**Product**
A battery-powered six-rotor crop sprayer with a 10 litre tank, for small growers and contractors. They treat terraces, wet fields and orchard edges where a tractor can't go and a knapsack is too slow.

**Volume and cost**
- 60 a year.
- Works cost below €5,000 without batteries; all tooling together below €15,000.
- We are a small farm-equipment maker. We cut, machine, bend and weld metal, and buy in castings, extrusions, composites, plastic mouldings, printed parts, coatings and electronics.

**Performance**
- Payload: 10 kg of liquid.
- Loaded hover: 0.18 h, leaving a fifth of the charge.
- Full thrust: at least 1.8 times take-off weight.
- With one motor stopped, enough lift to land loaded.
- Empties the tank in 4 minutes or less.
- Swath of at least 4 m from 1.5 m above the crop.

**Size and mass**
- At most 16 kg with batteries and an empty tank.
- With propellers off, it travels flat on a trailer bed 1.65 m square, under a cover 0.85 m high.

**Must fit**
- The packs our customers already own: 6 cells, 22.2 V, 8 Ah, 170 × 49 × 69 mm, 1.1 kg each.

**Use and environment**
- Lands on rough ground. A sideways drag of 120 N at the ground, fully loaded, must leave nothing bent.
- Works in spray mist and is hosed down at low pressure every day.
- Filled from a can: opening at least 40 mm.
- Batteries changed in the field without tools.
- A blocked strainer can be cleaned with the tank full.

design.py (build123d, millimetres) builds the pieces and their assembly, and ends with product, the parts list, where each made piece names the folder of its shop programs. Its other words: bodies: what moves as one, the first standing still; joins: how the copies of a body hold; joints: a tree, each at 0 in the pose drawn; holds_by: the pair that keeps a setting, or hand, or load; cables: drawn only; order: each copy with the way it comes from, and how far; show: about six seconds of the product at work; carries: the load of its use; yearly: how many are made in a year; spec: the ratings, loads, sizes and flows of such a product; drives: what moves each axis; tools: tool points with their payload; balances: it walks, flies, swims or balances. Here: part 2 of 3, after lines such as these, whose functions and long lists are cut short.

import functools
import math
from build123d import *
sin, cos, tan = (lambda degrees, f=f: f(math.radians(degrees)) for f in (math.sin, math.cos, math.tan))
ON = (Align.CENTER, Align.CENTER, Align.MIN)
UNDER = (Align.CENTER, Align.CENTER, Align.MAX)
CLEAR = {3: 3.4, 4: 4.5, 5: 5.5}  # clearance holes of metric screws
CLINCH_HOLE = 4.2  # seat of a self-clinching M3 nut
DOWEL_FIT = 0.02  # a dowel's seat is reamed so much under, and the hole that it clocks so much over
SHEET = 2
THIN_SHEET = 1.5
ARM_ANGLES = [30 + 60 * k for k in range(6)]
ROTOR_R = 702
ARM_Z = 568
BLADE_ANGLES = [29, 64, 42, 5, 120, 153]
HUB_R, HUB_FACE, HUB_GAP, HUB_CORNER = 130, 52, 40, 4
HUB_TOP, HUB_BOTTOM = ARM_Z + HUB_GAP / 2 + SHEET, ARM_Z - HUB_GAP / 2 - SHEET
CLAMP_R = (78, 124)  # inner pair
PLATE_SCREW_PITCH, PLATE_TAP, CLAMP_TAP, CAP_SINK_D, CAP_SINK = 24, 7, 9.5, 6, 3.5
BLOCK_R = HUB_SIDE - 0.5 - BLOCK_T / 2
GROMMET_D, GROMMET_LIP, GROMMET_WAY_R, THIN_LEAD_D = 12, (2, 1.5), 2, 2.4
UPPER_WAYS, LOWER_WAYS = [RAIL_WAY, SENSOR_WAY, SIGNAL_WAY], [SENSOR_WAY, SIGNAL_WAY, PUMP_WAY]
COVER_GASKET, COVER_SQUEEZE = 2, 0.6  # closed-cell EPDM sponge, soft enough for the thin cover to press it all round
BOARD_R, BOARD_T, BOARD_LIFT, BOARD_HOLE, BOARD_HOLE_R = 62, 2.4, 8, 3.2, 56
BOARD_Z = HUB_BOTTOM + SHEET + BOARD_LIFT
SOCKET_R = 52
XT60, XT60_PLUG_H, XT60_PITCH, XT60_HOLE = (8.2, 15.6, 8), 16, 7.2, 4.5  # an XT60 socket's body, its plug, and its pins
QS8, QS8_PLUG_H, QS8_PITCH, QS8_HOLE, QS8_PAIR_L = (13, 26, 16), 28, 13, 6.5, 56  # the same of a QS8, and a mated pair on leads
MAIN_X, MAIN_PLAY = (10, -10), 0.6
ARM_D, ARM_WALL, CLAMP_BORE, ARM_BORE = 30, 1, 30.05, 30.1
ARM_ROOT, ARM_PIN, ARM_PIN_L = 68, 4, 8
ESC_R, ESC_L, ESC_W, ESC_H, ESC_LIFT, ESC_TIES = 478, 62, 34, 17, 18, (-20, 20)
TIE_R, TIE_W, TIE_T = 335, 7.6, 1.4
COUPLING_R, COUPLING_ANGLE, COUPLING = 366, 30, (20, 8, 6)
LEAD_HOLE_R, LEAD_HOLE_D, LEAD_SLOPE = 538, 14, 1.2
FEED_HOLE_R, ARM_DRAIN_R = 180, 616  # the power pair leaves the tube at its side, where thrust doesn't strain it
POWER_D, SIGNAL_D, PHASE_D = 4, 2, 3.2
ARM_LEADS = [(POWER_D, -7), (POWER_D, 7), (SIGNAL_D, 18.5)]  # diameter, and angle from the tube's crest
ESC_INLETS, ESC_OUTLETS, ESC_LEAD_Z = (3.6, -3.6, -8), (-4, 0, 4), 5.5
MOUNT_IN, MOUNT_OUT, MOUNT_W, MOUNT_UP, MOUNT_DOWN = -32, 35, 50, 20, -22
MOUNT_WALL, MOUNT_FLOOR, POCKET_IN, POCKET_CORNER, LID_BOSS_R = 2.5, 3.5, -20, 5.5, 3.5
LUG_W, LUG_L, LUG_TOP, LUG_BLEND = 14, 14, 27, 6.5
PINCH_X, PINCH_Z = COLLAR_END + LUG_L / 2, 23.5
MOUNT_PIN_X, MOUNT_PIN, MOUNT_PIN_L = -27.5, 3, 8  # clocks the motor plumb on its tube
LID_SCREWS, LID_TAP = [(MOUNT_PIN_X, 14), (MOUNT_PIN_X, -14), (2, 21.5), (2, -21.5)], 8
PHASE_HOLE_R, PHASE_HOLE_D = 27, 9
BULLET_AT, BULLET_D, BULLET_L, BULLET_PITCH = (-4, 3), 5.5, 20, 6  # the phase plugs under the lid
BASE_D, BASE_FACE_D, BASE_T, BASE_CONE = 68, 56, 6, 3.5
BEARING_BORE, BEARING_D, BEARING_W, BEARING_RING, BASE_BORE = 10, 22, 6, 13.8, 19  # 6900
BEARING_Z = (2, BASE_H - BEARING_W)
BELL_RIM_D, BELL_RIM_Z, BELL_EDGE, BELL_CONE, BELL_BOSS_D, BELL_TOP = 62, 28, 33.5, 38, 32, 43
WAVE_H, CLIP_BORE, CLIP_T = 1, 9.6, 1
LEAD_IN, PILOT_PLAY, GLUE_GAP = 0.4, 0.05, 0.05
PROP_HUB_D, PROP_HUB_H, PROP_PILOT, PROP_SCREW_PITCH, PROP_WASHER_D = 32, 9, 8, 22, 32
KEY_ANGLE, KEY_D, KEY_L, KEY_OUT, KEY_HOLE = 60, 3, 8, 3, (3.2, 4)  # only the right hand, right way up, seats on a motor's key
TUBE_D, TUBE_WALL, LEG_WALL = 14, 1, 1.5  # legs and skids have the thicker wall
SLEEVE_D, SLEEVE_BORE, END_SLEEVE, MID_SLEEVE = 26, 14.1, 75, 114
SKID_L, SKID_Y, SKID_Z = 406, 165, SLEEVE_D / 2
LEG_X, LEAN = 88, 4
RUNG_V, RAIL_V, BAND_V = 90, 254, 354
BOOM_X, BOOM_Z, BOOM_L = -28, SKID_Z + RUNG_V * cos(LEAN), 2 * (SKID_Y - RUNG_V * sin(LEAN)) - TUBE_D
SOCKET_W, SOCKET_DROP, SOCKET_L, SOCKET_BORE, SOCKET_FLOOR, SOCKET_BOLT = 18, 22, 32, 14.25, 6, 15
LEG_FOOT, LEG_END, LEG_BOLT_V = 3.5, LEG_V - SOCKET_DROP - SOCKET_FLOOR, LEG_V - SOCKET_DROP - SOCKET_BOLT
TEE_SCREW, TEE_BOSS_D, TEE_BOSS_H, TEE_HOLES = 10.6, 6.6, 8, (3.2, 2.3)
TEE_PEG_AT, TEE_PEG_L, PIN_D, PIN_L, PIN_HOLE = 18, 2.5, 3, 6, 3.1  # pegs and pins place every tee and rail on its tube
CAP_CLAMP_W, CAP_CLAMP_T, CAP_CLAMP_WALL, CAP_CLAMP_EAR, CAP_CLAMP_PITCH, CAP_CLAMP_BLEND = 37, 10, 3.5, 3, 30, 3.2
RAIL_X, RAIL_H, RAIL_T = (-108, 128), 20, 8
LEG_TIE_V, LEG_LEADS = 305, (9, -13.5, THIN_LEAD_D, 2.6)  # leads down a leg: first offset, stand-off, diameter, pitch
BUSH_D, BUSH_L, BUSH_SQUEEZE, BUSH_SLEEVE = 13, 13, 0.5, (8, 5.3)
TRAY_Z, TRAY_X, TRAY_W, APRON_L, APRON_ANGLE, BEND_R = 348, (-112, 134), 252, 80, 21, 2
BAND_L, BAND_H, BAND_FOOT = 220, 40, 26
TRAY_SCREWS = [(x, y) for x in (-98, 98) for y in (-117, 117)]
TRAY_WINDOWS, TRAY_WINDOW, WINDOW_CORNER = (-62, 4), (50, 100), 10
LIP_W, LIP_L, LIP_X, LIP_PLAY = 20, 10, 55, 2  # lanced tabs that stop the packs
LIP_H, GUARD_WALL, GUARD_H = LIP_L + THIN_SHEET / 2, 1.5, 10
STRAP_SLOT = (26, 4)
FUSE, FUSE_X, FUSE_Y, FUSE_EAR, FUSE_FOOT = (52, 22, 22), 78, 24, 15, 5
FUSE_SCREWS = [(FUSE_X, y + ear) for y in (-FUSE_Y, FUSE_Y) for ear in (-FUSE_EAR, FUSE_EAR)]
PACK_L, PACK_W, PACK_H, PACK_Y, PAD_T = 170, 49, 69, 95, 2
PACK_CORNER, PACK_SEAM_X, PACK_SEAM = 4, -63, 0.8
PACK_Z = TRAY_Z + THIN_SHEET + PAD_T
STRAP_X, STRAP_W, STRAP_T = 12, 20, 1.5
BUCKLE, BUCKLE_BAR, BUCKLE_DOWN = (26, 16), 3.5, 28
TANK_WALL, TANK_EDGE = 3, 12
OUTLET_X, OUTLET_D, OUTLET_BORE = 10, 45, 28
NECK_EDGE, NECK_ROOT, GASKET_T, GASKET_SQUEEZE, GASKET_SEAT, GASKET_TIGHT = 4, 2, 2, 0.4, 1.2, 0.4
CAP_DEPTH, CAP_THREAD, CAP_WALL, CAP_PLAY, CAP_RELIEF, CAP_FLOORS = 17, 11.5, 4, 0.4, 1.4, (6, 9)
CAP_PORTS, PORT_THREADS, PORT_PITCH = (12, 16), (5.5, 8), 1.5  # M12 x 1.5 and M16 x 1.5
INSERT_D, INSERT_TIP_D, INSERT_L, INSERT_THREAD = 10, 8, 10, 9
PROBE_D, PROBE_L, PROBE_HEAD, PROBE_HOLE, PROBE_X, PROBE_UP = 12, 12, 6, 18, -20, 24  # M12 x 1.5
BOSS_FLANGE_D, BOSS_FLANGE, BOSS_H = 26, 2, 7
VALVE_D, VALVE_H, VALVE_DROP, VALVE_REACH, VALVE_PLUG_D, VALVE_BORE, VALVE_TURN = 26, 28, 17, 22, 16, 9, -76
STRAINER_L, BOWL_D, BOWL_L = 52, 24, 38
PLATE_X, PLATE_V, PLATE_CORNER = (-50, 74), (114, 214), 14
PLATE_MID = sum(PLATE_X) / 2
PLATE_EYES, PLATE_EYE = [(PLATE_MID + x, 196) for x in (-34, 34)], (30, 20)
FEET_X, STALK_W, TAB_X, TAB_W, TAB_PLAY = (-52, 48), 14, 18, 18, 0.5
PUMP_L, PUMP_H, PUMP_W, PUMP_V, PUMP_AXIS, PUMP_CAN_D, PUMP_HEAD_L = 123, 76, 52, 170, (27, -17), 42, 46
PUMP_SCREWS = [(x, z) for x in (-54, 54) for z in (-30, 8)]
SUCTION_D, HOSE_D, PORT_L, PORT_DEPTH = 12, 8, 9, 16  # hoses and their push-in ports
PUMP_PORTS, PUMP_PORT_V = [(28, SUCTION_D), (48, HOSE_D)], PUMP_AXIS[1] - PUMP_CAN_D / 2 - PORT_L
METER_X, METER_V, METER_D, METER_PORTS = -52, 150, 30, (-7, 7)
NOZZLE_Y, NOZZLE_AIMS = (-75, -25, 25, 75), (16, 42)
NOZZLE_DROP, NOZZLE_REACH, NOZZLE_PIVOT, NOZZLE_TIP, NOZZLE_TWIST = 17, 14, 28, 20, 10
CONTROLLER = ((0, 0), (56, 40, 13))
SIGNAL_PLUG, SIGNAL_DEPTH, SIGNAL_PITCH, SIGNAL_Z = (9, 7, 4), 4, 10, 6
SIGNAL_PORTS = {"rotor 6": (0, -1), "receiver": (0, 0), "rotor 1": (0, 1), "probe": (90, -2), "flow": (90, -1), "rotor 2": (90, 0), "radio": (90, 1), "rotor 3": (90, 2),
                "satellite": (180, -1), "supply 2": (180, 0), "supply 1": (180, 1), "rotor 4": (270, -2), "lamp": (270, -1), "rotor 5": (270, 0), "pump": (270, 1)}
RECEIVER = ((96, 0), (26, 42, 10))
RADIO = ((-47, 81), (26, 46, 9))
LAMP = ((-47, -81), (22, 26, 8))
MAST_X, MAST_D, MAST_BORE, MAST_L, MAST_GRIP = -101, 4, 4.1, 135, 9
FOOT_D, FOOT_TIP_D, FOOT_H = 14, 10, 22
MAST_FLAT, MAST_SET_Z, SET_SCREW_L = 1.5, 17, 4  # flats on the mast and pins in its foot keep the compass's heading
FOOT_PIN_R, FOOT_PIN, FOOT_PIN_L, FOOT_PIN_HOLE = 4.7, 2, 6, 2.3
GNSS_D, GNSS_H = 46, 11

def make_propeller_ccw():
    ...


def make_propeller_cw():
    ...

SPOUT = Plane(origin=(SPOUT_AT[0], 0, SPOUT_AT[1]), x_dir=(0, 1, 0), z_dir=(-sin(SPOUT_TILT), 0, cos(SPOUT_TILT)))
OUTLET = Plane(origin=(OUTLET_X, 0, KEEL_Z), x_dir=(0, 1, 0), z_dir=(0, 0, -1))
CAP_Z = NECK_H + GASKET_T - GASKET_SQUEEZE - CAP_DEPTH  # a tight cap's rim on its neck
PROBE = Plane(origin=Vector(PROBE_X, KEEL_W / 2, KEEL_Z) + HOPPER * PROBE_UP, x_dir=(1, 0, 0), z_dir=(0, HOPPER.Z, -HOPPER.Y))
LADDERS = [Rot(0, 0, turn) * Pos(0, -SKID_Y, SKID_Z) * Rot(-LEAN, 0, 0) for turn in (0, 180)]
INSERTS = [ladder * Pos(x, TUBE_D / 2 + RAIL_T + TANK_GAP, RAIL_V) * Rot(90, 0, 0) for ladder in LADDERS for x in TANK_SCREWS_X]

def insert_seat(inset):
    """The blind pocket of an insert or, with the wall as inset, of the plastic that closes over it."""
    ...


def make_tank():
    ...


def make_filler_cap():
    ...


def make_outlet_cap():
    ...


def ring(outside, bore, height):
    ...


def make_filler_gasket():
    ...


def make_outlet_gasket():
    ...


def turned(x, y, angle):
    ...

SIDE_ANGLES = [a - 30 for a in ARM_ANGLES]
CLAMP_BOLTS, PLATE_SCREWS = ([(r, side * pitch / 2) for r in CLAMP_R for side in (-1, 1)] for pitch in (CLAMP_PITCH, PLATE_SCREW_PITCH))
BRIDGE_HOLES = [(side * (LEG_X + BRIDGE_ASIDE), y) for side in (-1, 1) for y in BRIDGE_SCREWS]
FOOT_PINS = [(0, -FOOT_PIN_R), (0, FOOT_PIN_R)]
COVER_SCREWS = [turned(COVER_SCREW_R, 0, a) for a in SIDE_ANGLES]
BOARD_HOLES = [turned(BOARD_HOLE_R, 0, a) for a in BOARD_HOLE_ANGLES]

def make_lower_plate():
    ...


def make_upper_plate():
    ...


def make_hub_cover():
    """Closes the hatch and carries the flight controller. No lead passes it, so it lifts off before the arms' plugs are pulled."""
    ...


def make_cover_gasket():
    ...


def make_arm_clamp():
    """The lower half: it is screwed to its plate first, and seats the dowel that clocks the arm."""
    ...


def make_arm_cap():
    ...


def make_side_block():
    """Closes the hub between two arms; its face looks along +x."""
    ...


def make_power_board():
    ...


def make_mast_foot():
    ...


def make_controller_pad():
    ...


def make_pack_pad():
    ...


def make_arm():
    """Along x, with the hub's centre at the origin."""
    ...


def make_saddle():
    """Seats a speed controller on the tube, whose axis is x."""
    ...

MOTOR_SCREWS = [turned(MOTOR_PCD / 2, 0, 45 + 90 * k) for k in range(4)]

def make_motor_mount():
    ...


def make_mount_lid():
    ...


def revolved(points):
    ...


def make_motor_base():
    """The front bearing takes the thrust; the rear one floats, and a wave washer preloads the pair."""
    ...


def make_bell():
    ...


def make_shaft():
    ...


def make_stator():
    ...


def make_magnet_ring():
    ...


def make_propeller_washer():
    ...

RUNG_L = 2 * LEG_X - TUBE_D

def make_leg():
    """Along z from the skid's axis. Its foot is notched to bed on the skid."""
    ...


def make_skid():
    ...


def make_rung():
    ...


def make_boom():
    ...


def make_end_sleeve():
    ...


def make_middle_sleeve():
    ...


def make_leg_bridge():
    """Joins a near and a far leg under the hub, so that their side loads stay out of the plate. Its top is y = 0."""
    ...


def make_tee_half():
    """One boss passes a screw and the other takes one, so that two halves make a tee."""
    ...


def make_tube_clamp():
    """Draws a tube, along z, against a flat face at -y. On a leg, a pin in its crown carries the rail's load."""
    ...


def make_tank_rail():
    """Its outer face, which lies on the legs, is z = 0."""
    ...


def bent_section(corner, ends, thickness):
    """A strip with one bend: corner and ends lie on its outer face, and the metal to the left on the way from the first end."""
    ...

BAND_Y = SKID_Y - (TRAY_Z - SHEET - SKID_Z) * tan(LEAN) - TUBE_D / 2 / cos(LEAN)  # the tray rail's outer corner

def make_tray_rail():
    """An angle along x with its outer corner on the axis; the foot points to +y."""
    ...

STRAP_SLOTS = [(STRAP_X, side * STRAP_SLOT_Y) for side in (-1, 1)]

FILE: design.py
# Lips at both ends and the inner side of each string: the middle plane of each, with +x pointing away from the packs
LIPS = [Pos(end * PACK_L / 2, side * PACK_Y) * Rot(0, 0, 90 - 90 * end) for side in (-1, 1) for end in (-1, 1)]
LIPS += [Pos(end * LIP_X, side * (PACK_Y - PACK_W / 2)) * Rot(0, 0, -90 * side) for side in (-1, 1) for end in (-1, 1)]
LIPS = [at * Pos(LIP_PLAY + THIN_SHEET / 2, 0) for at in LIPS]


def make_tray():
    x0, x1 = TRAY_X
    with BuildPart() as p:
        extrude(Plane.XZ * bent_section((x1, 0), [(x0, 0), (x1 + APRON_L * cos(APRON_ANGLE), APRON_L * sin(APRON_ANGLE))], THIN_SHEET), amount=TRAY_W / 2, both=True)
        fillet([e for e in p.edges() if abs(e.length - THIN_SHEET) < 0.01 and abs(e.center().X - x1) > APRON_L / 2], HUB_CORNER)
        with BuildSketch():
            for places, d in ((TRAY_SCREWS, CLEAR[3]), (FUSE_SCREWS, CLINCH_HOLE)):
                with Locations(*places):
                    Circle(d / 2)
            with Locations(*[(x, 0) for x in TRAY_WINDOWS]):
                RectangleRounded(*TRAY_WINDOW, WINDOW_CORNER)
            with Locations(*STRAP_SLOTS):
                SlotOverall(*STRAP_SLOT)
            with Locations(*LIPS):
                Rectangle(LIP_L, LIP_W, align=(Align.MIN, Align.CENTER))
        extrude(amount=THIN_SHEET, mode=Mode.SUBTRACT)
        with Locations(*LIPS):
            Box(THIN_SHEET, LIP_W, LIP_H, align=ON)
    return p.part


def stalk(x, top):
    """The foot by which a plate stands on a rung, up to the height top."""
    bottom = RUNG_V - CAP_CLAMP_PITCH / 2 - STALK_W / 2
    with BuildSketch() as s:
        with Locations((x, (top + bottom) / 2)):
            SlotOverall(top - bottom, STALK_W, rotation=90)
        with Locations((x, RUNG_V)):
            with GridLocations(0, CAP_CLAMP_PITCH, 1, 2):
                Circle(CLINCH_HOLE / 2, mode=Mode.SUBTRACT)
    return s.sketch


def tab(x, bottom):
    """What hangs a plate on a tank rail, down to the height bottom."""
    with BuildSketch() as s:
        SlotCenterPoint((x, (bottom + RAIL_V) / 2), (x, RAIL_V), TAB_W)
        with Locations((x, RAIL_V)):
            Circle(CLEAR[4] / 2, mode=Mode.SUBTRACT)
    return s.sketch


def make_pump_plate():
    with BuildPart() as p:
        with BuildSketch():
            with Locations((PLATE_MID, sum(PLATE_V) / 2)):
                RectangleRounded(PLATE_X[1] - PLATE_X[0], PLATE_V[1] - PLATE_V[0], PLATE_CORNER)
            knee, hip = Vector(FEET_X[0], PLATE_V[0]), Vector(PLATE_X[0] + PLATE_CORNER, PLATE_V[0] + PLATE_CORNER)
            SlotCenterPoint((knee + hip) / 2, hip, STALK_W)
            add(stalk(FEET_X[0], knee.Y + STALK_W / 2))
            add(stalk(FEET_X[1], PLATE_V[0] + STALK_W))
            add(tab(TAB_X, PLATE_V[1]))
            with Locations(*PLATE_EYES):
                SlotOverall(*PLATE_EYE, mode=Mode.SUBTRACT)
            with Locations(*[(PLATE_MID + x, PUMP_V + v) for x, v in PUMP_SCREWS]):
                Circle(CLEAR[4] / 2, mode=Mode.SUBTRACT)
        extrude(amount=SHEET)
    return p.part


METER_SCREWS = (-9, 9)


def make_sensor_bracket():
    foot, head = Vector(METER_X, METER_V + METER_D / 2), Vector(-TAB_X, RAIL_V - 1.5 * RAIL_H)
    with BuildPart() as p:
        with BuildSketch():
            add(stalk(METER_X, foot.Y + STALK_W / 2))
            SlotCenterPoint((foot + head) / 2, head, STALK_W - 2)
            add(tab(head.X, head.Y))
            with Locations(*[(METER_X, METER_V + v) for v in METER_SCREWS]):
                Circle(CLEAR[3] / 2, mode=Mode.SUBTRACT)
        extrude(amount=SHEET)
    return p.part


# ---------------------------------------------------------------- bought units

def case(length, width, height):
    with BuildPart() as p:
        Box(length, width, height, align=ON)
        fillet(p.edges().filter_by(Axis.Z), 3)
        chamfer(p.edges().group_by(Axis.Z)[-1], 1)
    return p.part


def make_signal_plug(tight=0.015):
    """Along x from its socket's mouth; two chamfers key it."""
    length, width, height = SIGNAL_PLUG
    with BuildPart() as p:
        with Locations((length / 2 - SIGNAL_DEPTH, 0)):
            Box(length, width + 2 * tight, height + 2 * tight)
        chamfer(p.edges().filter_by(Axis.X).group_by(Axis.Z)[0], 1)
    return p.part


SIGNAL_SOCKETS = {name: Rot(0, 0, looks) * Pos(CONTROLLER[1][looks % 180 // 90] / 2, k * SIGNAL_PITCH, SIGNAL_Z) for name, (looks, k) in SIGNAL_PORTS.items()}


def make_flight_controller():
    socket = make_signal_plug(0)
    with BuildPart() as p:
        add(case(*CONTROLLER[1]))
        with Locations(*SIGNAL_SOCKETS.values()):
            add(socket, mode=Mode.SUBTRACT)
    return p.part


def make_signal_coupling():
    """A mated pair along x."""
    length, width, height = COUPLING
    with BuildPart() as p:
        Box(length, width, height)
        chamfer(p.edges().filter_by(Axis.X).group_by(Axis.Z)[0], 1)
        with Locations((0, 0, height / 2)):  # the latch
            Box(length / 2, width / 2, 1, align=ON)
    return p.part


def make_mast():
    with BuildPart() as p:
        Cylinder(MAST_D / 2, MAST_L, align=ON)
        with Locations((MAST_FLAT, 0, 0), (MAST_FLAT, 0, MAST_L - MAST_GRIP)):
            Box(MAST_D, MAST_D, MAST_GRIP, align=(Align.MIN, Align.CENTER, Align.MIN), mode=Mode.SUBTRACT)
    return p.part


def make_gnss():
    r = GNSS_D / 2
    with BuildPart() as p:
        with BuildSketch(Plane.XZ) as s:
            Polygon((0, -MAST_GRIP), (MAST_D, -MAST_GRIP), (MAST_D + 1, 0), (r, 0), (r, GNSS_H), (0, GNSS_H), align=None)
            fillet(s.vertices().group_by(Axis.X)[-1].sort_by(Axis.Y)[-1], GNSS_H / 2)
        revolve(axis=Axis.Z)
        with BuildSketch():  # the mast's socket, with its flat
            Circle(MAST_BORE / 2)
            split(bisect_by=Plane.YZ.offset(MAST_FLAT + GLUE_GAP), keep=Keep.BOTTOM)
        extrude(amount=MAST_GRIP, dir=(0, 0, -1), mode=Mode.SUBTRACT)
    return p.part


ESC_SKIN, ESC_BOARD_Z = 1.5, 3


def make_esc_case():
    """A case that cools the board. It is potted, and each lead fills its own hole."""
    with BuildPart() as p:
        Box(ESC_L, ESC_W, ESC_H, align=ON)
        fillet(p.edges().filter_by(Axis.X).group_by(Axis.Z)[-1], 2)
        with Locations((0, 0, ESC_SKIN)):
            Box(ESC_L - 2 * ESC_SKIN, ESC_W - 2 * ESC_SKIN, ESC_H - 4 - ESC_SKIN, align=ON, mode=Mode.SUBTRACT)
        for end, y, d in [(-1, y, d) for y, (d, _) in zip(ESC_INLETS, ARM_LEADS)] + [(1, y, PHASE_D) for y in ESC_OUTLETS]:
            with Locations(Plane((end * ESC_L / 2, y, ESC_LEAD_Z), z_dir=(end, 0, 0))):
                Hole(d / 2, ESC_SKIN)
    return p.part


def make_esc_board():
    """Three half bridges, two capacitors and the processor."""
    with BuildPart() as p:
        with Locations((0, 0, ESC_SKIN)):
            Box(ESC_L - 2 * ESC_SKIN, ESC_W - 2 * ESC_SKIN, ESC_BOARD_Z - ESC_SKIN, align=ON)
        with Locations((14, 0, ESC_BOARD_Z)):
            with GridLocations(8, 9, 2, 3):
                Box(6, 5, 1, align=ON)
        with Locations((0, 0, ESC_BOARD_Z)):
            Box(7, 7, 1.4, align=ON)
        with Locations((-16, 0, ESC_BOARD_Z + 3.8)):
            with GridLocations(0, 22.6, 1, 2):
                Cylinder(4, 18, rotation=(0, 90, 0))
    return p.part


def band(section, thickness, width):
    """A closed band along x, drawn tight round a section."""
    with BuildPart() as p:
        with BuildSketch(Plane.YZ):
            offset(section, amount=thickness)
            add(section, mode=Mode.SUBTRACT)
        extrude(amount=width / 2, both=True)
    return p.part


def round_circles(circles):
    """The outline that a taut band takes round circles (y, z, radius), listed anticlockwise."""
    touches = []
    for (y0, z0, r0), (y1, z1, r1) in zip(circles, circles[1:] + circles[:1]):
        way = math.degrees(math.atan2(z1 - z0, y1 - y0) - math.acos((r0 - r1) / math.hypot(y1 - y0, z1 - z0)))
        touches += [(y + r * cos(way), z + r * sin(way)) for y, z, r in ((y0, z0, r0), (y1, z1, r1))]
    with BuildSketch() as s:
        Polygon(*touches, align=None)
        for y, z, r in circles:
            with Locations((y, z)):
                Circle(r)
    return s.sketch


def lead_place(d, angle):
    r = (ARM_D + d) / 2 + 0.1
    return -r * sin(angle), r * cos(angle)


def make_lead_tie():
    with BuildPart() as p:
        add(band(round_circles([(0, 0, ARM_D / 2), *[(*lead_place(d, a), d / 2 + 0.1) for d, a in ARM_LEADS[:2]]]), TIE_T, TIE_W))
        with Locations((0, 0, -ARM_D / 2 - TIE_T / 2)):
            Box(TIE_W + 2, 7, 5, align=UNDER)
    return p.part


def make_esc_tie():
    y, low, high = ESC_W / 2, ESC_LIFT, ESC_LIFT + ESC_H
    with BuildPart() as p:
        add(band(round_circles([(0, 0, ARM_D / 2), (y - 0.1, low, 0.15), (y - 2, high - 2, 2), (2 - y, high - 2, 2), (0.1 - y, low, 0.15)]), 1, 3.6))
        with Locations((0, 0, -ARM_D / 2 - 0.5)):
            Box(5.5, 5, 4, align=UNDER)
    return p.part


def make_leg_tie():
    x, y, d, pitch = LEG_LEADS
    return band(round_circles([(0, 0, TUBE_D / 2), (-x, y, d / 2 + 0.1), (2 * pitch - x, y, d / 2 + 0.1)]), 1, 3.6)


def make_phase_plug():
    """A mated pair of 3.5 mm bullets in their sleeve, along x."""
    with BuildPart() as p:
        Cylinder(BULLET_D / 2, BULLET_L, rotation=(0, 90, 0))
    return p.part


def make_grommet(d, leads):
    """As it sits in the arm's wall, closed round the leads that slant in through it."""
    r, lip = ARM_D / 2, 1
    with BuildPart() as p:
        Cylinder(LEAD_HOLE_D / 2 + 2, ARM_D, align=ON)
        with BuildSketch(Plane.YZ):
            Circle(r + lip)
            Circle(r - ARM_WALL - lip, mode=Mode.SUBTRACT)
        extrude(amount=ARM_D, both=True, mode=Mode.INTERSECT)
        add(make_arm().moved(Pos(-LEAD_HOLE_R, 0, 0)), mode=Mode.SUBTRACT)
        with BuildSketch(Plane((0, 0, r - ARM_WALL / 2), x_dir=(0, 1, 0), z_dir=(1, 0, -LEAD_SLOPE))):
            SlotOverall(leads * (d + 0.1), d + 0.1)
        extrude(amount=LEAD_HOLE_D, both=True, mode=Mode.SUBTRACT)
    return p.part


GROMMET_WAYS = [turned(GROMMET_WAY_R, 0, 120 * k) for k in range(3)]


def make_lead_grommet():  # drawn with all three of its membranes pierced
    r, (lip, high) = GROMMET_D / 2, GROMMET_LIP
    with BuildPart() as p:
        add(revolved([(0, -SHEET - high), (r + lip, -SHEET - high), (r + lip, -SHEET), (r, -SHEET), (r, 0), (r + lip, 0), (r + lip, high), (0, high)]))
        with Locations(*GROMMET_WAYS):
            Hole(THIN_LEAD_D / 2)
    return p.part


def make_lead_bush():  # lines the phase leads' hole through mount and motor base
    r, bore, length, high = PHASE_HOLE_D / 2 + 0.15, PHASE_HOLE_D / 2 - 0.75, MOUNT_FLOOR + BASE_T, GROMMET_LIP[1]
    return revolved([(bore, -length), (r, -length), (r, 0), (r + 0.6, 0), (r + 0.6, high), (bore, high)])


def make_pack():
    with BuildPart() as p:
        Box(PACK_L, PACK_W, PACK_H, align=ON)
        fillet(p.edges().filter_by(Axis.X), PACK_CORNER)
        with BuildSketch(Plane((PACK_SEAM_X, 0, PACK_H / 2), x_dir=(0, 1, 0), z_dir=(1, 0, 0))):  # the seam of its end cap
            Rectangle(2 * PACK_W, 2 * PACK_H)
            RectangleRounded(PACK_W - PACK_SEAM, PACK_H - PACK_SEAM, PACK_CORNER, mode=Mode.SUBTRACT)
        extrude(amount=PACK_SEAM, mode=Mode.SUBTRACT)
    return p.part


def make_lip_guard():
    """Edge trim that keeps a lip's sheared edge off the packs. The lip's top is z = 0."""
    with BuildPart() as p:
        with Locations((0, 0, GUARD_WALL)):
            Box(THIN_SHEET + 2 * GUARD_WALL, LIP_W, GUARD_H, align=UNDER)
        fillet(p.edges().filter_by(Axis.Y).group_by(Axis.Z)[-1], GUARD_WALL)
        Box(THIN_SHEET, LIP_W, GUARD_H, align=UNDER, mode=Mode.SUBTRACT)
    return p.part


def make_strap():
    """Round the near stack of packs and its tray rail, in the product's y and z."""
    r, bend = PACK_CORNER, BEND_R + SHEET
    out, inner, top, low = -PACK_Y - PACK_W / 2 + r, -PACK_Y + PACK_W / 2, PACK_Z + 2 * PACK_H - r, TRAY_Z - SHEET
    lip = (-BAND_Y + BAND_H * sin(LEAN) + 0.3, low + BAND_H * cos(LEAN), 0.4)
    heel = (-BAND_Y + bend / tan(45 - LEAN / 2), low + bend, bend)
    start = Vector(0, out - r - STRAP_T / 2, top)
    run = (Vector(0, lip[0] - lip[2] - STRAP_T / 2, lip[1]) - start).normalized()
    with BuildPart() as p:
        add(band(round_circles([heel, (inner - 1, low + 1, 1), (inner - r, top, r), (out, top, r), lip]), STRAP_T, STRAP_W))
        with BuildSketch(Plane(start + run * BUCKLE_DOWN, x_dir=(1, 0, 0), z_dir=(0, run.Z, -run.Y))):
            RectangleRounded(*BUCKLE, BUCKLE_BAR)
            Rectangle(*[size - 2 * BUCKLE_BAR for size in BUCKLE], mode=Mode.SUBTRACT)
        extrude(amount=BUCKLE_BAR)
    return p.part


def make_socket(size, tight=0.03):  # XT60 or QS8
    with BuildPart() as p:
        Box(*size, align=ON)
        with Locations((0, 0, size[2])):
            Box(size[0] - 2 + tight, size[1] - 2 + tight, size[2] - 0.5, align=ON)
        chamfer(p.edges().filter_by(Axis.Z).filter_by(lambda e: e.center().Y > 0), 2)  # the key
    return p.part


def make_plug(size, height):  # on the same origin as its socket
    with BuildPart() as p:
        with Locations((0, 0, size[2])):
            Box(*size[:2], height, align=ON)
        chamfer(p.edges().filter_by(Axis.Z).group_by(Axis.Y)[-1], 2)
        add(make_socket(size, 0), mode=Mode.SUBTRACT)
    return p.part


def make_lead_plug():
    """A mated QS8 pair along x."""
    thick, wide, _ = QS8
    with BuildPart() as p:
        Box(QS8_PAIR_L, wide, thick)
        chamfer(p.edges().filter_by(Axis.X).group_by(Axis.Y)[-1], 2)
        with BuildSketch(Plane.YZ):
            Rectangle(2 * wide, 2 * thick)
            Rectangle(wide - 2, thick - 4, mode=Mode.SUBTRACT)
        extrude(amount=0.3, both=True, mode=Mode.SUBTRACT)
    return p.part


def make_fuse():
    """A covered holder with a terminal at each end, on two feet."""
    with BuildPart() as p:
        add(case(*FUSE))
        with BuildSketch():
            SlotCenterToCenter(2 * FUSE_EAR, 9, rotation=90)
            with GridLocations(0, 2 * FUSE_EAR, 1, 2):
                Circle(CLEAR[3] / 2, mode=Mode.SUBTRACT)
        extrude(amount=FUSE_FOOT)
    return p.part


MONITOR = (38, 18, 9)


def make_cell_monitor():
    with BuildPart() as p:
        Box(*MONITOR)
        fillet(p.edges().filter_by(Axis.Z), 2)
    return p.part


PUMP_FLANGE, PUMP_SHAFT_D = 7.5, 8
PUMP_HEAD_X = PUMP_L / 2 - PUMP_HEAD_L


def make_pump_case():
    """Its mounting face is y = 0: flange, motor can, and head with the diaphragm's chamber and two ports that look down."""
    axis = Plane((0, *PUMP_AXIS), x_dir=(0, 1, 0), z_dir=(1, 0, 0))
    with BuildPart() as p:
        Box(PUMP_L, PUMP_FLANGE, PUMP_H, align=(Align.CENTER, Align.MIN, Align.CENTER))
        fillet(p.edges().filter_by(Axis.Y), 6)
        with BuildSketch(axis.offset(PUMP_HEAD_X)):
            RectangleRounded(2 * (PUMP_W - PUMP_AXIS[0]), PUMP_CAN_D, 5)
        extrude(amount=PUMP_HEAD_L - 6)
        with Locations(axis.offset(PUMP_HEAD_X)):
            Cylinder(PUMP_CAN_D / 2 + 0.5, PUMP_HEAD_X + PUMP_L / 2 - 6, align=UNDER)
            Cylinder(PUMP_CAN_D / 2 - 2, 46, align=UNDER, mode=Mode.SUBTRACT)
        with Locations(axis.offset(PUMP_HEAD_X - 52)):
            Cylinder(PUMP_SHAFT_D / 2 + 0.03, 86, align=ON, mode=Mode.SUBTRACT)
        with Locations(axis.offset(PUMP_HEAD_X + 8)):
            Cylinder(12, 16, align=ON, mode=Mode.SUBTRACT)
        for x, d in PUMP_PORTS:
            with Locations((x, PUMP_AXIS[0], PUMP_PORT_V)):
                Cylinder(d / 2 + 2, PORT_L, align=ON)
                Cylinder(d / 2, PORT_DEPTH, align=ON, mode=Mode.SUBTRACT)
        with Locations(*[Plane((x, 0, z), z_dir=(0, -1, 0)) for x, z in PUMP_SCREWS]):
            Hole(2, PUMP_FLANGE)
    return p.part


def make_pump_rotor():
    """Shaft, magnet drum, and the eccentric with its ball bearing."""
    with BuildPart() as p:
        with Locations(Plane((PUMP_HEAD_X, *PUMP_AXIS), x_dir=(0, 1, 0), z_dir=(1, 0, 0))):
            with Locations((0, 0, -51.9)):
                Cylinder(PUMP_SHAFT_D / 2, 85.8, align=ON)
            with Locations((0, 0, -23)):
                Cylinder(PUMP_CAN_D / 2 - 4, 28)
            with Locations((1.5, 0, 16)):
                Cylinder(9.5, 8)
    return p.part


METER_H, METER_REACH = 20, METER_D / 2 + PORT_L


def make_flow_sensor():
    with BuildPart() as p:
        Cylinder(METER_D / 2, METER_H, align=ON)
        with Locations(*[Plane((x, METER_REACH, METER_H / 2 + 2), z_dir=(0, 1, 0)) for x in METER_PORTS]):
            Cylinder(HOSE_D / 2 + 2, PORT_DEPTH, align=UNDER)
            Hole(HOSE_D / 2, PORT_DEPTH)
        with Locations(*[(0, v) for v in METER_SCREWS]):
            Cylinder(1.5, 7, align=ON, mode=Mode.SUBTRACT)
    return p.part


def make_nozzle(aim):
    """Clip for the boom (along y), body with two hose ports and anti-drip valve, and a swivel that aims cap and flat-fan tip toward +y."""
    tip = revolved([(0, 0), (4.5, 0), (4.5, -7), (9, -7), (9, -15), (4.5, -15), (3.5, -NOZZLE_TIP), (0, -NOZZLE_TIP)])
    with BuildPart() as p:
        Cylinder(TUBE_D / 2 + 2.5, 12, rotation=(90, 0, 0))
        Cylinder(5, NOZZLE_PIVOT, align=UNDER)
        with Locations((0, 0, -NOZZLE_DROP)):
            Cylinder(5.5, 2 * NOZZLE_REACH, rotation=(90, 0, 0))
            Cylinder(6.5, 16, rotation=(0, -90, 0), align=ON)
        with Locations(Pos(0, 0, -NOZZLE_PIVOT) * Rot(aim, 0, 0)):
            Cylinder(6, 14, rotation=(0, 90, 0))
            add(tip)
            Cylinder(0.75, NOZZLE_TIP, align=UNDER, mode=Mode.SUBTRACT)
            with Locations((0, 0, -NOZZLE_TIP)):
                Box(1, 10, 3, rotation=(0, 0, NOZZLE_TWIST), mode=Mode.SUBTRACT)  # turned so that neighbouring fans pass each other
        with Locations((0, 0, -NOZZLE_DROP)):
            Cylinder(HOSE_D / 2, 2 * NOZZLE_REACH, rotation=(90, 0, 0), mode=Mode.SUBTRACT)
            Cylinder(1.5, NOZZLE_PIVOT - NOZZLE_DROP + 2, align=UNDER, mode=Mode.SUBTRACT)
        Cylinder(TUBE_D / 2, 20, rotation=(90, 0, 0), mode=Mode.SUBTRACT)
    return p.part


def make_bung(d, head_d, head_h, length):
    return revolved([(0, -length), (d / 2 - 0.5, -length), (d / 2, 1 - length), (d / 2, 0), (head_d / 2, 0), (head_d / 2, head_h / 2), (head_d / 2 - head_h / 2, head_h), (0, head_h)])


def fitting(d, thread, across_flats, head, bore):
    """A hollow threaded stub below z = 0, under a hexagon."""
    with BuildPart() as p:
        with BuildSketch():
            RegularPolygon(across_flats / 2, 6, major_radius=False)
        extrude(amount=head)
        Cylinder(d / 2, thread, align=UNDER)
        Hole(bore / 2)
    return p.part


def make_vent():
    with BuildPart() as p:
        add(fitting(CAP_PORTS[0], PORT_THREADS[0], 16, 3, 5))
        with Locations((0, 0, 3)):
            Cylinder(7.5, 3, align=ON)
    return p.part


VALVE_SEAT_Z, VALVE_PORT = 8, Plane.YZ.shift_origin((0, 0, VALVE_DROP))


def make_valve_body():
    """The tank feeds it along z; the strainer's port looks along +x, and the drain's spigot the other way."""
    with BuildPart() as p:
        add(fitting(CAP_PORTS[1], PORT_THREADS[1], 21, 5, VALVE_BORE))
        with Locations((0, 0, 5)):
            Cylinder(VALVE_D / 2, VALVE_H - 5, align=ON)
        with Locations(VALVE_PORT):
            Cylinder(10, VALVE_REACH, align=ON)
            Cylinder(SUCTION_D / 2, VALVE_REACH + PORT_L, align=UNDER)
            Hole(VALVE_BORE / 2)
        with Locations(VALVE_PORT.offset(VALVE_REACH)):
            Hole(CAP_PORTS[1] / 2, PORT_THREADS[1] + 2)
        Cylinder(VALVE_BORE / 2, VALVE_H, align=ON, mode=Mode.SUBTRACT)
        with Locations((0, 0, VALVE_SEAT_Z)):
            Cylinder(VALVE_PLUG_D / 2 + 0.03, VALVE_H, align=ON, mode=Mode.SUBTRACT)
    return p.part


def make_valve_plug():
    """Its elbow passage and its handle point the same way: to the pump, across for shut, or to the drain."""
    with BuildPart() as p:
        with Locations((0, 0, VALVE_SEAT_Z + PILOT_PLAY)):
            Cylinder(VALVE_PLUG_D / 2, VALVE_H + 1 - VALVE_SEAT_Z, align=ON)
        with BuildSketch(Plane.XY.offset(VALVE_H + 1)):
            Circle(VALVE_PLUG_D / 2 + 1)
            SlotCenterPoint((2, 0), (VALVE_REACH - 3, 0), 6)
        extrude(amount=6)
        Cylinder(VALVE_BORE / 2, VALVE_DROP + VALVE_BORE / 2 + 1, align=ON, mode=Mode.SUBTRACT)
        with Locations(VALVE_PORT):
            Cylinder(VALVE_BORE / 2 - 0.1, VALVE_PLUG_D, align=ON, mode=Mode.SUBTRACT)
    return p.part


def make_strainer():  # its screen comes out with the bowl, and is left undrawn
    bowl = Plane.YZ.shift_origin((0, 0, STRAINER_L / 2 - 4))
    with BuildPart() as p:
        add(fitting(CAP_PORTS[1], PORT_THREADS[1], 21, 4, VALVE_BORE))
        with Locations((0, 0, 4)):
            Cylinder(9, STRAINER_L - 4, align=ON)
        with Locations(bowl.offset(-10)):
            Cylinder(BOWL_D / 2, BOWL_L + 10, align=ON)
        with Locations(bowl.offset(-8)):
            Cylinder(BOWL_D / 2 - 2, BOWL_L + 6, align=ON, mode=Mode.SUBTRACT)
        with Locations((0, 0, STRAINER_L)):
            CounterBoreHole(VALVE_BORE / 2, SUCTION_D / 2, PORT_DEPTH)
    return p.part


def make_tank_boss():
    """The level probe's port, driven by its hexagon and welded all round its spigot and flange."""
    with BuildPart() as p:
        add(fitting(PROBE_HOLE + 2 * DOWEL_FIT, TANK_WALL, 19, BOSS_H, PROBE_D))
        with BuildSketch():
            Circle(BOSS_FLANGE_D / 2)
            Circle(PROBE_D / 2, mode=Mode.SUBTRACT)
        extrude(amount=BOSS_FLANGE)
    return p.part


def make_level_probe():
    with BuildPart() as p:
        with BuildSketch():
            RegularPolygon(17 / 2, 6, major_radius=False)
        extrude(amount=PROBE_HEAD)
        add(revolved([(0, 0), (PROBE_D / 2, 0), (PROBE_D / 2, -PROBE_L), (4, -PROBE_L), (0, -PROBE_L - 4)]))
    return p.part


def make_tank_insert():  # its ribs and knurl are left off
    with BuildPart() as p:
        add(insert_seat(0))
        Hole(2.5, INSERT_THREAD)
    return p.part


# ---------------------------------------------------------------- standard parts

HEADS = {"ISO4762": {3: (5.5, 3, 2.5), 4: (7, 4, 3)}, "ISO7380": {3: (5.7, 1.65, 2), 4: (7.6, 2.2, 2.5), 5: (9.5, 2.75, 3)}}  # across, high, key


@functools.cache
def make_screw(standard, d, length):
    across, high, key = HEADS[standard][d]
    crown = [(across / 2, 0.9 * high), (across / 2 - 0.1 * high, high)] if standard == "ISO4762" else [(across / 2, 0.15 * high), (0.42 * across, 0.55 * high), (0.28 * across, high)]
    with BuildPart() as p:
        add(revolved([(0, -length), (0.38 * d, -length), (d / 2, 0.12 * d - length), (d / 2, 0), (across / 2, 0), *crown, (0, high)]))
        with BuildSketch(Plane.XY.offset(high)):
            RegularPolygon(key / 2, 6, major_radius=False)
        extrude(amount=-0.55 * high, mode=Mode.SUBTRACT)
    return p.part


def make_dowel(d, length):
    with BuildPart() as p:
        Cylinder(d / 2, length, align=ON)
        chamfer(p.edges().filter_by(GeomType.CIRCLE), d / 10)
    return p.part


def make_set_screw(d=3, length=SET_SCREW_L):
    with BuildPart() as p:
        add(revolved([(0, -length), (0.38 * d, -length), (d / 2, 0.12 * d - length), (d / 2, 0), (0, 0)]))
        with BuildSketch():
            RegularPolygon(d / 4, 6, major_radius=False)
        extrude(amount=-length / 2, mode=Mode.SUBTRACT)
    return p.part


def make_tapping_screw(d=2.9, length=16):
    return revolved([(0, -length), (0.3, -length), (d / 2, 2.3 - length), (d / 2, 0), (2.75, 0), (2.75, 1.4), (1.8, 2.4), (0, 2.4)])


def make_lock_nut():  # M3
    with BuildPart() as p:
        with BuildSketch():
            RegularPolygon(2.75, 6, major_radius=False)
        extrude(amount=2.4)
        Cylinder(2.5, 4, align=ON)
        Hole(1.5)
    return p.part


def make_clinch_nut():  # M3
    return revolved([(1.5, -0.9), (CLINCH_HOLE / 2, -0.9), (CLINCH_HOLE / 2, 0), (3.15, 0), (3.15, 1.5), (1.5, 1.5)])


def make_standoff():  # M3
    with BuildPart() as p:
        with BuildSketch():
            RegularPolygon(2.75, 6, major_radius=False)
        extrude(amount=BOARD_LIFT)
        Hole(1.5)
    return p.part


# ---------------------------------------------------------------- places

FLIP = Rot(180, 0, 0)
ARMS = [Pos(0, 0, ARM_Z) * Rot(0, 0, a) for a in ARM_ANGLES]
PODS = [arm * Pos(ROTOR_R, 0, 0) for arm in ARMS]

MOTORS = [pod * Pos(0, 0, MOUNT_DOWN) * FLIP for pod in PODS]
ROTORS = [motor * Rot(0, 0, a - blade) for motor, a, blade in zip(MOTORS, ARM_ANGLES, BLADE_ANGLES)]
PROPS = [rotor * Pos(0, 0, BELL_TOP + PROP_HUB_H / 2) * FLIP for rotor in ROTORS]
NEAR, FAR = LADDERS
OUTWARD = Rot(90, 0, 0)  # in a ladder: z away from the tank, y up the legs
ALONG_X = Rot(0, 90, 0)
INNER = TUBE_D / 2 + SHEET  # the inner face of a plate that lies on a ladder's tubes
TEES = [ladder * at for ladder in LADDERS for at in (Pos(-LEG_X, 0, 0) * OUTWARD, Pos(LEG_X, 0, 0) * OUTWARD, Pos(-LEG_X, 0, RUNG_V) * OUTWARD * Rot(0, 0, -90), Pos(LEG_X, 0, RUNG_V) * OUTWARD * Rot(0, 0, 90))]
TEES += [Pos(BOOM_X, side * (BOOM_L + TUBE_D) / 2, BOOM_Z) * Rot(0, 0, 90 + 90 * side) for side in (-1, 1)]
TEE_HALVES = [tee * Rot(0, turn, 0) for tee in TEES for turn in (0, 180)]
TUBE_CLAMPS = [ladder * Pos(x, 0, v) * Rot(0, 0, 180) for v in (RAIL_V, BAND_V) for ladder in LADDERS for x in (-LEG_X, LEG_X)]
TUBE_CLAMPS += [ladder * Pos(x, 0, RUNG_V) * ALONG_X * Rot(0, 0, 180) for ladder, x in ((NEAR, FEET_X[0]), (NEAR, FEET_X[1]), (FAR, METER_X))]
CLAMP_SEATS = [clamp * Pos(side * CAP_CLAMP_PITCH / 2, 0, 0) * Rot(-90, 0, 0) for clamp in TUBE_CLAMPS for side in (-1, 1)]
LEGS = [ladder * Pos(x, 0, 0) for ladder in LADDERS for x in (-LEG_X, LEG_X)]
PUMP = NEAR * Pos(PLATE_MID, INNER, PUMP_V)
METER = FAR * Pos(METER_X, INNER, METER_V) * Rot(-90, 0, 0)
FILLER_CAP, OUTLET_CAP = (at.offset(CAP_Z).location for at in (SPOUT, OUTLET))
VALVE = Pos(OUTLET_X, 0, OUTLET_CAP.position.Z - CAP_DEPTH - CAP_FLOORS[1]) * Rot(0, 0, VALVE_TURN) * FLIP
STRAINER = VALVE * Pos(VALVE_REACH, 0, VALVE_DROP) * ALONG_X * Rot(0, 0, -90)
PROBE_SEAT = PROBE.offset(BOSS_H).location
NOZZLES = [Pos(BOOM_X, y, BOOM_Z) * Rot(0, 0, 180 * (y > 0)) for y in NOZZLE_Y]
PACKS = [Pos(0, y, PACK_Z + k * PACK_H) for y in (-PACK_Y, PACK_Y) for k in range(2)]
ARM_SOCKETS = [Rot(0, 0, a) * Pos(SOCKET_R, 0, BOARD_Z + BOARD_T) * Rot(0, 0, 180) for a in ARM_ANGLES]  # an XT60's chamfered side is its minus pole
MAIN_SOCKETS = [Pos(x, 0, BOARD_Z) * FLIP for x in MAIN_X]
PACK_PLUGS = [Pos(*at) * Rot(0, 0, turn) * Rot(90, 0, 0) for at, turn in (((160, -48, 390), 75), ((148, -52, 463), 70), ((185, 48, 405), -80), ((165, 52, 474), -80))]
ON_TRAY = TRAY_Z + THIN_SHEET + MONITOR[0] / 2
MONITORS = [at for side, turn in ((-1, 180), (1, 0)) for at in  # one stands on the tray, and one sits on the end of the upper pack
            (Pos(113, side * 115, ON_TRAY) * Rot(0, 0, 30) * Rot(0, 90, 0), Pos((PACK_L + MONITOR[2]) / 2, side * PACK_Y, PACK_Z + PACK_H + 14) * Rot(0, 0, turn) * Rot(0, 90, 90))]
FUSES = [Pos(FUSE_X, y, TRAY_Z + THIN_SHEET) for y in (-FUSE_Y, FUSE_Y)]
LEG_TIES = [ladder * Plane((side * LEG_X, 0, LEG_TIE_V), x_dir=(0, 0, side), z_dir=(0, 1, 0)).location for ladder, side in ((NEAR, 1), (FAR, -1))]
COVER_Z = HUB_TOP + COVER_GASKET - COVER_SQUEEZE
COVER_TOP = COVER_Z + THIN_SHEET
CONTROLLER_AT, RECEIVER_AT = Pos(*CONTROLLER[0], COVER_TOP + PAD_T), Pos(*RECEIVER[0], HUB_TOP)
RADIO_AT, LAMP_AT = Pos(*RADIO[0], HUB_TOP) * Rot(0, 0, 120), Pos(*LAMP[0], HUB_TOP) * Rot(0, 0, 240)
MAST_TOP = HUB_TOP + FOOT_H - MAST_GRIP + MAST_L
COUPLING_AT = Rot(COUPLING_ANGLE, 0, 0) * Pos(COUPLING_R, 0, (ARM_D + COUPLING[2]) / 2 + 1)
KEYS = [prop * Rot(0, 0, KEY_ANGLE * (-1) ** k) * Pos(PROP_SCREW_PITCH / 2, 0, PROP_HUB_H / 2 - KEY_OUT) for k, prop in enumerate(PROPS)]

if __name__ == "__main__":
    arm, arm_clamp, arm_cap, side_block, mount, lid, saddle = make_arm(), make_arm_clamp(), make_arm_cap(), make_side_block(), make_motor_mount(), make_mount_lid(), make_saddle()
    base, stator, magnet_ring, bell, shaft, washer = make_motor_base(), make_stator(), make_magnet_ring(), make_bell(), make_shaft(), make_propeller_washer()
    ccw, cw = make_propeller_ccw(), make_propeller_cw()
    inner_ring, outer_ring = ring(BEARING_RING, BEARING_BORE, BEARING_W), ring(BEARING_D, BEARING_RING + 0.2, BEARING_W)
    wave_washer, circlip = ring(BEARING_D - 0.4, BASE_BORE - 1, WAVE_H), ring(BEARING_RING, CLIP_BORE, CLIP_T)
    esc_case, esc_board, esc_tie, lead_tie = make_esc_case(), make_esc_board(), make_esc_tie(), make_lead_tie()
    grommet, feed_grommet, lead_grommet = make_grommet(PHASE_D, 3), make_grommet(POWER_D, 2), make_lead_grommet()
    leg, skid, rung, tee_half, tube_clamp, leg_bridge = make_leg(), make_skid(), make_rung(), make_tee_half(), make_tube_clamp(), make_leg_bridge()
    end_sleeve, middle_sleeve, skid_plug = make_end_sleeve(), make_middle_sleeve(), make_bung(TUBE_D - 2 * LEG_WALL + 0.5, TUBE_D, 2, 10)
    tank_rail, tray_rail, pack, pack_pad, strap = make_tank_rail(), make_tray_rail(), make_pack(), make_pack_pad(), make_strap()
    socket, plug, main_socket, main_plug, lead_plug = make_socket(XT60), make_plug(XT60, XT60_PLUG_H), make_socket(QS8), make_plug(QS8, QS8_PLUG_H), make_lead_plug()
    nozzle, outer_nozzle = (make_nozzle(aim) for aim in NOZZLE_AIMS)
    insert, tank_bush, bush_sleeve = make_tank_insert(), ring(BUSH_D + BUSH_SQUEEZE, BUSH_SLEEVE[0], BUSH_L - 1), ring(*BUSH_SLEEVE, BUSH_L)
    lock_nut, clinch_nut, standoff, tapping_screw = make_lock_nut(), make_clinch_nut(), make_standoff(), make_tapping_screw()
    arm_pin, mount_pin, key, rail_pin, foot_pin = (make_dowel(*size) for size in ((ARM_PIN, ARM_PIN_L), (MOUNT_PIN, MOUNT_PIN_L), (KEY_D, KEY_L), (PIN_D, PIN_L), (FOOT_PIN, FOOT_PIN_L)))
    monitor, fuse, lead_bush, phase_plug, leg_tie = make_cell_monitor(), make_fuse(), make_lead_bush(), make_phase_plug(), make_leg_tie()
    signal_plug, coupling, lip_guard = make_signal_plug(), make_signal_coupling(), make_lip_guard()
    cap_screw, button_screw = functools.partial(make_screw, "ISO4762"), functools.partial(make_screw, "ISO7380")
    assembly = Compound(children=[
        Pos(0, 0, HUB_BOTTOM) * make_lower_plate(),  # Lower plate-1
        Pos(0, 0, HUB_TOP - SHEET) * make_upper_plate(),  # Upper plate-1
        *[at * Pos(r, 0, 0) * FLIP * Plane.YZ.location * arm_clamp for at in ARMS for r in CLAMP_R],  # Arm clamp
        *[at * Pos(r, 0, 0) * Plane.YZ.location * arm_cap for at in ARMS for r in CLAMP_R],  # Arm cap
        *[at * Pos(CLAMP_R[0], 0, -HUB_GAP / 2) * arm_pin for at in ARMS],  # Arm pin
        *[Rot(0, 0, a) * Pos(BLOCK_R, 0, ARM_Z) * side_block for a in SIDE_ANGLES],  # Side block
        *[at * Pos(*xy, HUB_GAP / 2 - CAP_SINK) * cap_screw(3, 25) for at in ARMS for xy in CLAMP_BOLTS],  # Hub bolt
        *[at * Rot(turn, 0, 0) * Pos(*xy, HUB_TOP - ARM_Z) * button_screw(3, 8) for turn in (180, 0) for at in ARMS for xy in PLATE_SCREWS],  # Plate screw
        *[Pos(*xy, z) * lead_grommet for ways, z in ((LOWER_WAYS, HUB_BOTTOM + SHEET), (UPPER_WAYS, HUB_TOP)) for xy in ways],  # Lead grommet
        Pos(0, 0, BOARD_Z) * make_power_board(),  # Power board-1
        *[Pos(*at, BOARD_Z - BOARD_LIFT) * standoff for at in BOARD_HOLES],  # Standoff
        *[Pos(*at, HUB_BOTTOM) * FLIP * button_screw(3, 6) for at in BOARD_HOLES],  # Standoff screw
        *[Pos(*at, BOARD_Z + BOARD_T) * button_screw(3, 6) for at in BOARD_HOLES],  # Board screw
        *[at * socket for at in ARM_SOCKETS],  # Arm socket
        *[at * plug for at in ARM_SOCKETS],  # Arm plug
        *[at * main_socket for at in MAIN_SOCKETS],  # Main socket
        *[at * main_plug for at in MAIN_SOCKETS],  # Main plug
        Pos(0, 0, HUB_TOP) * make_cover_gasket(),  # Cover gasket-1
        Pos(0, 0, COVER_Z) * make_hub_cover(),  # Hub cover-1
        *[Pos(*at, COVER_TOP) * button_screw(3, 8) for at in COVER_SCREWS],  # Cover screw
        *[Pos(*at, HUB_TOP - SHEET) * FLIP * clinch_nut for at in COVER_SCREWS],  # Cover nut
        Pos(*CONTROLLER[0], COVER_TOP) * make_controller_pad(),  # Controller pad-1
        CONTROLLER_AT * make_flight_controller(),  # Flight controller-1
        *[CONTROLLER_AT * at * signal_plug for at in SIGNAL_SOCKETS.values()],  # Signal plug
        RECEIVER_AT * case(*RECEIVER[1]),  # Receiver-1
        RADIO_AT * case(*RADIO[1]),  # Telemetry radio-1
        LAMP_AT * case(*LAMP[1]),  # Status lamp-1
        Pos(MAST_X, 0, HUB_TOP) * make_mast_foot(),  # Mast foot-1
        *[Pos(MAST_X, 0, HUB_TOP - SHEET) * Pos(*xy) * foot_pin for xy in FOOT_PINS],  # Foot pin
        Pos(MAST_X, 0, HUB_TOP - SHEET) * FLIP * button_screw(4, 10),  # Mast screw-1
        Pos(MAST_X, 0, MAST_TOP - MAST_L) * make_mast(),  # Mast-1
        Pos(MAST_X + MAST_FLAT, 0, HUB_TOP + MAST_SET_Z) * ALONG_X * Pos(0, 0, SET_SCREW_L) * make_set_screw(),  # Mast set screw-1
        Pos(MAST_X, 0, MAST_TOP) * make_gnss(),  # Satellite receiver-1
        *[at * arm for at in ARMS],  # Arm
        *[at * Pos(ESC_R, 0, 0) * saddle for at in ARMS],  # Saddle
        *[at * Pos(ESC_R, 0, ESC_LIFT) * esc_case for at in ARMS],  # Speed controller case
        *[at * Pos(ESC_R, 0, ESC_LIFT) * esc_board for at in ARMS],  # Speed controller board
        *[at * Pos(ESC_R + x, 0, 0) * esc_tie for at in ARMS for x in ESC_TIES],  # Controller tie
        *[at * Pos(TIE_R, 0, 0) * lead_tie for at in ARMS],  # Lead tie
        *[at * COUPLING_AT * coupling for at in ARMS],  # Signal coupling
        *[at * Pos(LEAD_HOLE_R, 0, 0) * grommet for at in ARMS],  # Grommet
        *[at * Pos(FEED_HOLE_R, 0, 0) * Rot(-90, 0, 180) * feed_grommet for at in ARMS],  # Feed grommet
        *[at * mount for at in PODS],  # Motor mount
        *[at * Pos(MOUNT_PIN_X, 0, MOUNT_UP - MOUNT_PIN_L) * mount_pin for at in PODS],  # Mount pin
        *[at * Pos(PINCH_X, LUG_W / 2, PINCH_Z) * Rot(-90, 0, 0) * cap_screw(3, 14) for at in PODS],  # Pinch screw
        *[at * Pos(0, 0, MOUNT_UP) * lid for at in PODS],  # Mount lid
        *[at * Pos(*xy, MOUNT_UP + THIN_SHEET) * button_screw(3, 8) for at in PODS for xy in LID_SCREWS],  # Lid screw
        *[at * Pos(*xy, MOUNT_DOWN + MOUNT_FLOOR) * cap_screw(4, 12) for at in PODS for xy in MOTOR_SCREWS],  # Motor screw
        *[at * Pos(PHASE_HOLE_R, 0, MOUNT_DOWN + MOUNT_FLOOR) * lead_bush for at in PODS],  # Lead bush
        *[at * Pos(BULLET_AT[0], phase * BULLET_PITCH, BULLET_AT[1]) * phase_plug for at in PODS for phase in (-1, 0, 1)],  # Phase plug
        *[at * base for at in MOTORS],  # Motor base
        *[at * stator for at in MOTORS],  # Stator
        *[at * Pos(0, 0, z) * outer_ring for at in MOTORS for z in BEARING_Z],  # Bearing outer ring
        *[at * Pos(0, 0, z) * inner_ring for at in ROTORS for z in BEARING_Z],  # Bearing inner ring
        *[at * Pos(0, 0, BEARING_Z[0] + BEARING_W) * wave_washer for at in MOTORS],  # Wave washer
        *[at * magnet_ring for at in ROTORS],  # Magnet ring
        *[at * bell for at in ROTORS],  # Bell
        *[at * shaft for at in ROTORS],  # Shaft
        *[at * Pos(0, 0, BEARING_Z[0] - CLIP_T) * circlip for at in ROTORS],  # Circlip
        *[at * key for at in KEYS],  # Propeller key
        *[at * ccw for at in PROPS[0::2]],  # Propeller CCW
        *[at * cw for at in PROPS[1::2]],  # Propeller CW
        *[at * Pos(0, 0, BELL_TOP + PROP_HUB_H) * washer for at in ROTORS],  # Propeller washer
        *[at * Pos(side * PROP_SCREW_PITCH / 2, 0, BELL_TOP + PROP_HUB_H + SHEET) * button_screw(4, 20) for at in ROTORS for side in (-1, 1)],  # Propeller screw
        *[Rot(0, 0, turn) * Pos(-LEG_X, 0, HUB_BOTTOM) * Plane.YZ.location * leg_bridge for turn in (0, 180)],  # Leg bridge
        *[Pos(*xy, HUB_BOTTOM + SHEET) * button_screw(4, 10) for xy in BRIDGE_HOLES],  # Bridge screw
        *[at * Pos(SOCKET_W / 2, 0, LEG_BOLT_V) * ALONG_X * cap_screw(3, 25) for at in LEGS],  # Leg bolt
        *[at * Pos(-SOCKET_W / 2, 0, LEG_BOLT_V) * ALONG_X * FLIP * lock_nut for at in LEGS],  # Leg nut
        *[at * leg for at in LEGS],  # Leg
        *[at * Pos(-SKID_L / 2, 0, 0) * ALONG_X * skid for at in LADDERS],  # Skid
        *[at * Rot(0, 0, turn) * Pos(SKID_L / 2 - END_SLEEVE, 0, 0) * ALONG_X * end_sleeve for at in LADDERS for turn in (0, 180)],  # End sleeve
        *[at * Rot(0, 0, turn) * Pos(SKID_L / 2, 0, 0) * ALONG_X * skid_plug for at in LADDERS for turn in (0, 180)],  # Skid plug
        *[at * Pos(-MID_SLEEVE / 2, 0, 0) * ALONG_X * middle_sleeve for at in LADDERS],  # Middle sleeve
        *[at * Pos(-RUNG_L / 2, 0, RUNG_V) * ALONG_X * rung for at in LADDERS],  # Rung
        Pos(BOOM_X, BOOM_L / 2, BOOM_Z) * OUTWARD * make_boom(),  # Boom-1
        *[at * tee_half for at in TEE_HALVES],  # Tee half
        *[at * Pos(TEE_SCREW, TEE_SCREW, TEE_BOSS_H) * tapping_screw for at in TEE_HALVES],  # Tee screw
        *[at * Pos(0, TUBE_D / 2, RAIL_V) * OUTWARD * Rot(0, 0, turn) * tank_rail for at, turn in zip(LADDERS, (0, 180))],  # Tank rail
        *[Rot(0, 0, turn) * Pos(0, -BAND_Y, TRAY_Z - SHEET) * tray_rail for turn in (0, 180)],  # Tray rail
        *[at * tube_clamp for at in TUBE_CLAMPS],  # Tube clamp
        *[at * Pos(0, TUBE_D / 2 + CAP_CLAMP_WALL, 0) * OUTWARD * rail_pin for at in TUBE_CLAMPS[:8]],  # Rail pin
        *[at * Pos(0, 0, CAP_CLAMP_EAR) * cap_screw(3, 16) for at in CLAMP_SEATS[:8]],  # Rail screw
        *[at * Pos(0, 0, CAP_CLAMP_EAR) * cap_screw(3, 14) for at in CLAMP_SEATS[8:]],  # Clamp screw
        *[at * Pos(0, 0, -INNER) * FLIP * clinch_nut for at in CLAMP_SEATS[8:]],  # Clamp nut
        *[at * Pos(x, TUBE_D / 2, RAIL_V) * OUTWARD * button_screw(4, 8) for at, x in ((NEAR, TAB_X), (FAR, -TAB_X))],  # Tab screw
        *[at * leg_tie for at in LEG_TIES],  # Leg tie
        Pos(0, 0, TRAY_Z) * make_tray(),  # Tray-1
        *[at * Pos(0, 0, TRAY_Z + LIP_H) * lip_guard for at in LIPS],  # Lip guard
        *[at * fuse for at in FUSES],  # Fuse
        *[Pos(*at, TRAY_Z + THIN_SHEET + FUSE_FOOT) * button_screw(3, 8) for at in FUSE_SCREWS],  # Fuse screw
        *[Pos(*at, TRAY_Z) * FLIP * clinch_nut for at in FUSE_SCREWS],  # Fuse nut
        *[Pos(*at, TRAY_Z + THIN_SHEET) * button_screw(3, 6) for at in TRAY_SCREWS],  # Tray screw
        *[Pos(*at, TRAY_Z - SHEET) * FLIP * clinch_nut for at in TRAY_SCREWS],  # Tray nut
        *[Pos(0, y, PACK_Z - PAD_T) * pack_pad for y in (-PACK_Y, PACK_Y)],  # Pack pad
        *[at * pack for at in PACKS],  # Battery pack
        *[Pos(STRAP_X, 0, 0) * Rot(0, 0, turn) * strap for turn in (0, 180)],  # Strap
        *[at * lead_plug for at in PACK_PLUGS],  # Pack plug
        *[at * monitor for at in MONITORS],  # Cell monitor
        make_tank(),  # Tank-1
        *[at * insert for at in INSERTS],  # Tank insert
        *[at * Pos(0, 0, 0.5) * tank_bush for at in INSERTS],  # Tank bush
        *[at * bush_sleeve for at in INSERTS],  # Bush sleeve
        *[at * Pos(0, 0, BUSH_L) * button_screw(5, 20) for at in INSERTS],  # Tank screw
        FILLER_CAP * make_filler_cap(),  # Filler cap-1
        FILLER_CAP * Pos(0, 0, CAP_DEPTH - GASKET_T) * make_filler_gasket(),  # Filler gasket-1
        FILLER_CAP * Pos(0, 0, CAP_DEPTH + CAP_FLOORS[0]) * make_vent(),  # Vent-1
        OUTLET_CAP * make_outlet_cap(),  # Outlet cap-1
        OUTLET_CAP * Pos(0, 0, CAP_DEPTH - GASKET_T) * make_outlet_gasket(),  # Outlet gasket-1
        VALVE * make_valve_body(),  # Valve body-1
        VALVE * make_valve_plug(),  # Valve plug-1
        STRAINER * make_strainer(),  # Strainer-1
        PROBE.location * make_tank_boss(),  # Tank boss-1
        PROBE_SEAT * make_level_probe(),  # Level probe-1
        NEAR * Pos(0, INNER, 0) * OUTWARD * make_pump_plate(),  # Pump plate-1
        PUMP * make_pump_case(),  # Pump-1
        PUMP * make_pump_rotor(),  # Pump rotor-1
        *[PUMP * Pos(x, -SHEET, z) * OUTWARD * button_screw(4, 8) for x, z in PUMP_SCREWS],  # Pump screw
        FAR * Pos(0, INNER, 0) * OUTWARD * make_sensor_bracket(),  # Sensor bracket-1
        METER * make_flow_sensor(),  # Flow sensor-1
        *[METER * Pos(0, v, -SHEET) * FLIP * button_screw(3, 8) for v in METER_SCREWS],  # Sensor screw
        *[at * nozzle for at in NOZZLES[1:3]],  # Nozzle
        *[at * outer_nozzle for at in NOZZLES[::3]],  # Outer nozzle
        NOZZLES[0] * Pos(0, -NOZZLE_REACH, -NOZZLE_DROP) * OUTWARD * make_bung(HOSE_D, 10, 4, 9),  # Line plug-1
    ])


# ---------------------------------------------------------------- product

ANODISED, BLACK, STEEL = "#18181a anodised aluminium", "black plastic", "stainless steel"


def made(material, finish, **more):
    return {"material": material, "finish": finish, **more}


def bought(name, finish, material, grams, **more):
    return {"bought": name, "finish": finish, "material": material, "grams": grams, **more}


def thread(male, d, pitch, start, end):
    return {"male": male, "d": d, "pitch": pitch, "from": list(start), "to": list(end)}


def standard(name, finish="#242426 stainless steel"):
    return {"bought": name, "finish": finish}


MOTOR = "sealed and balanced outer-rotor motor 6215, 24 slots, 28 poles, 180 rpm/V, 44.4 V 1600 W, 2200 W for 60 s, hub bored for a key"
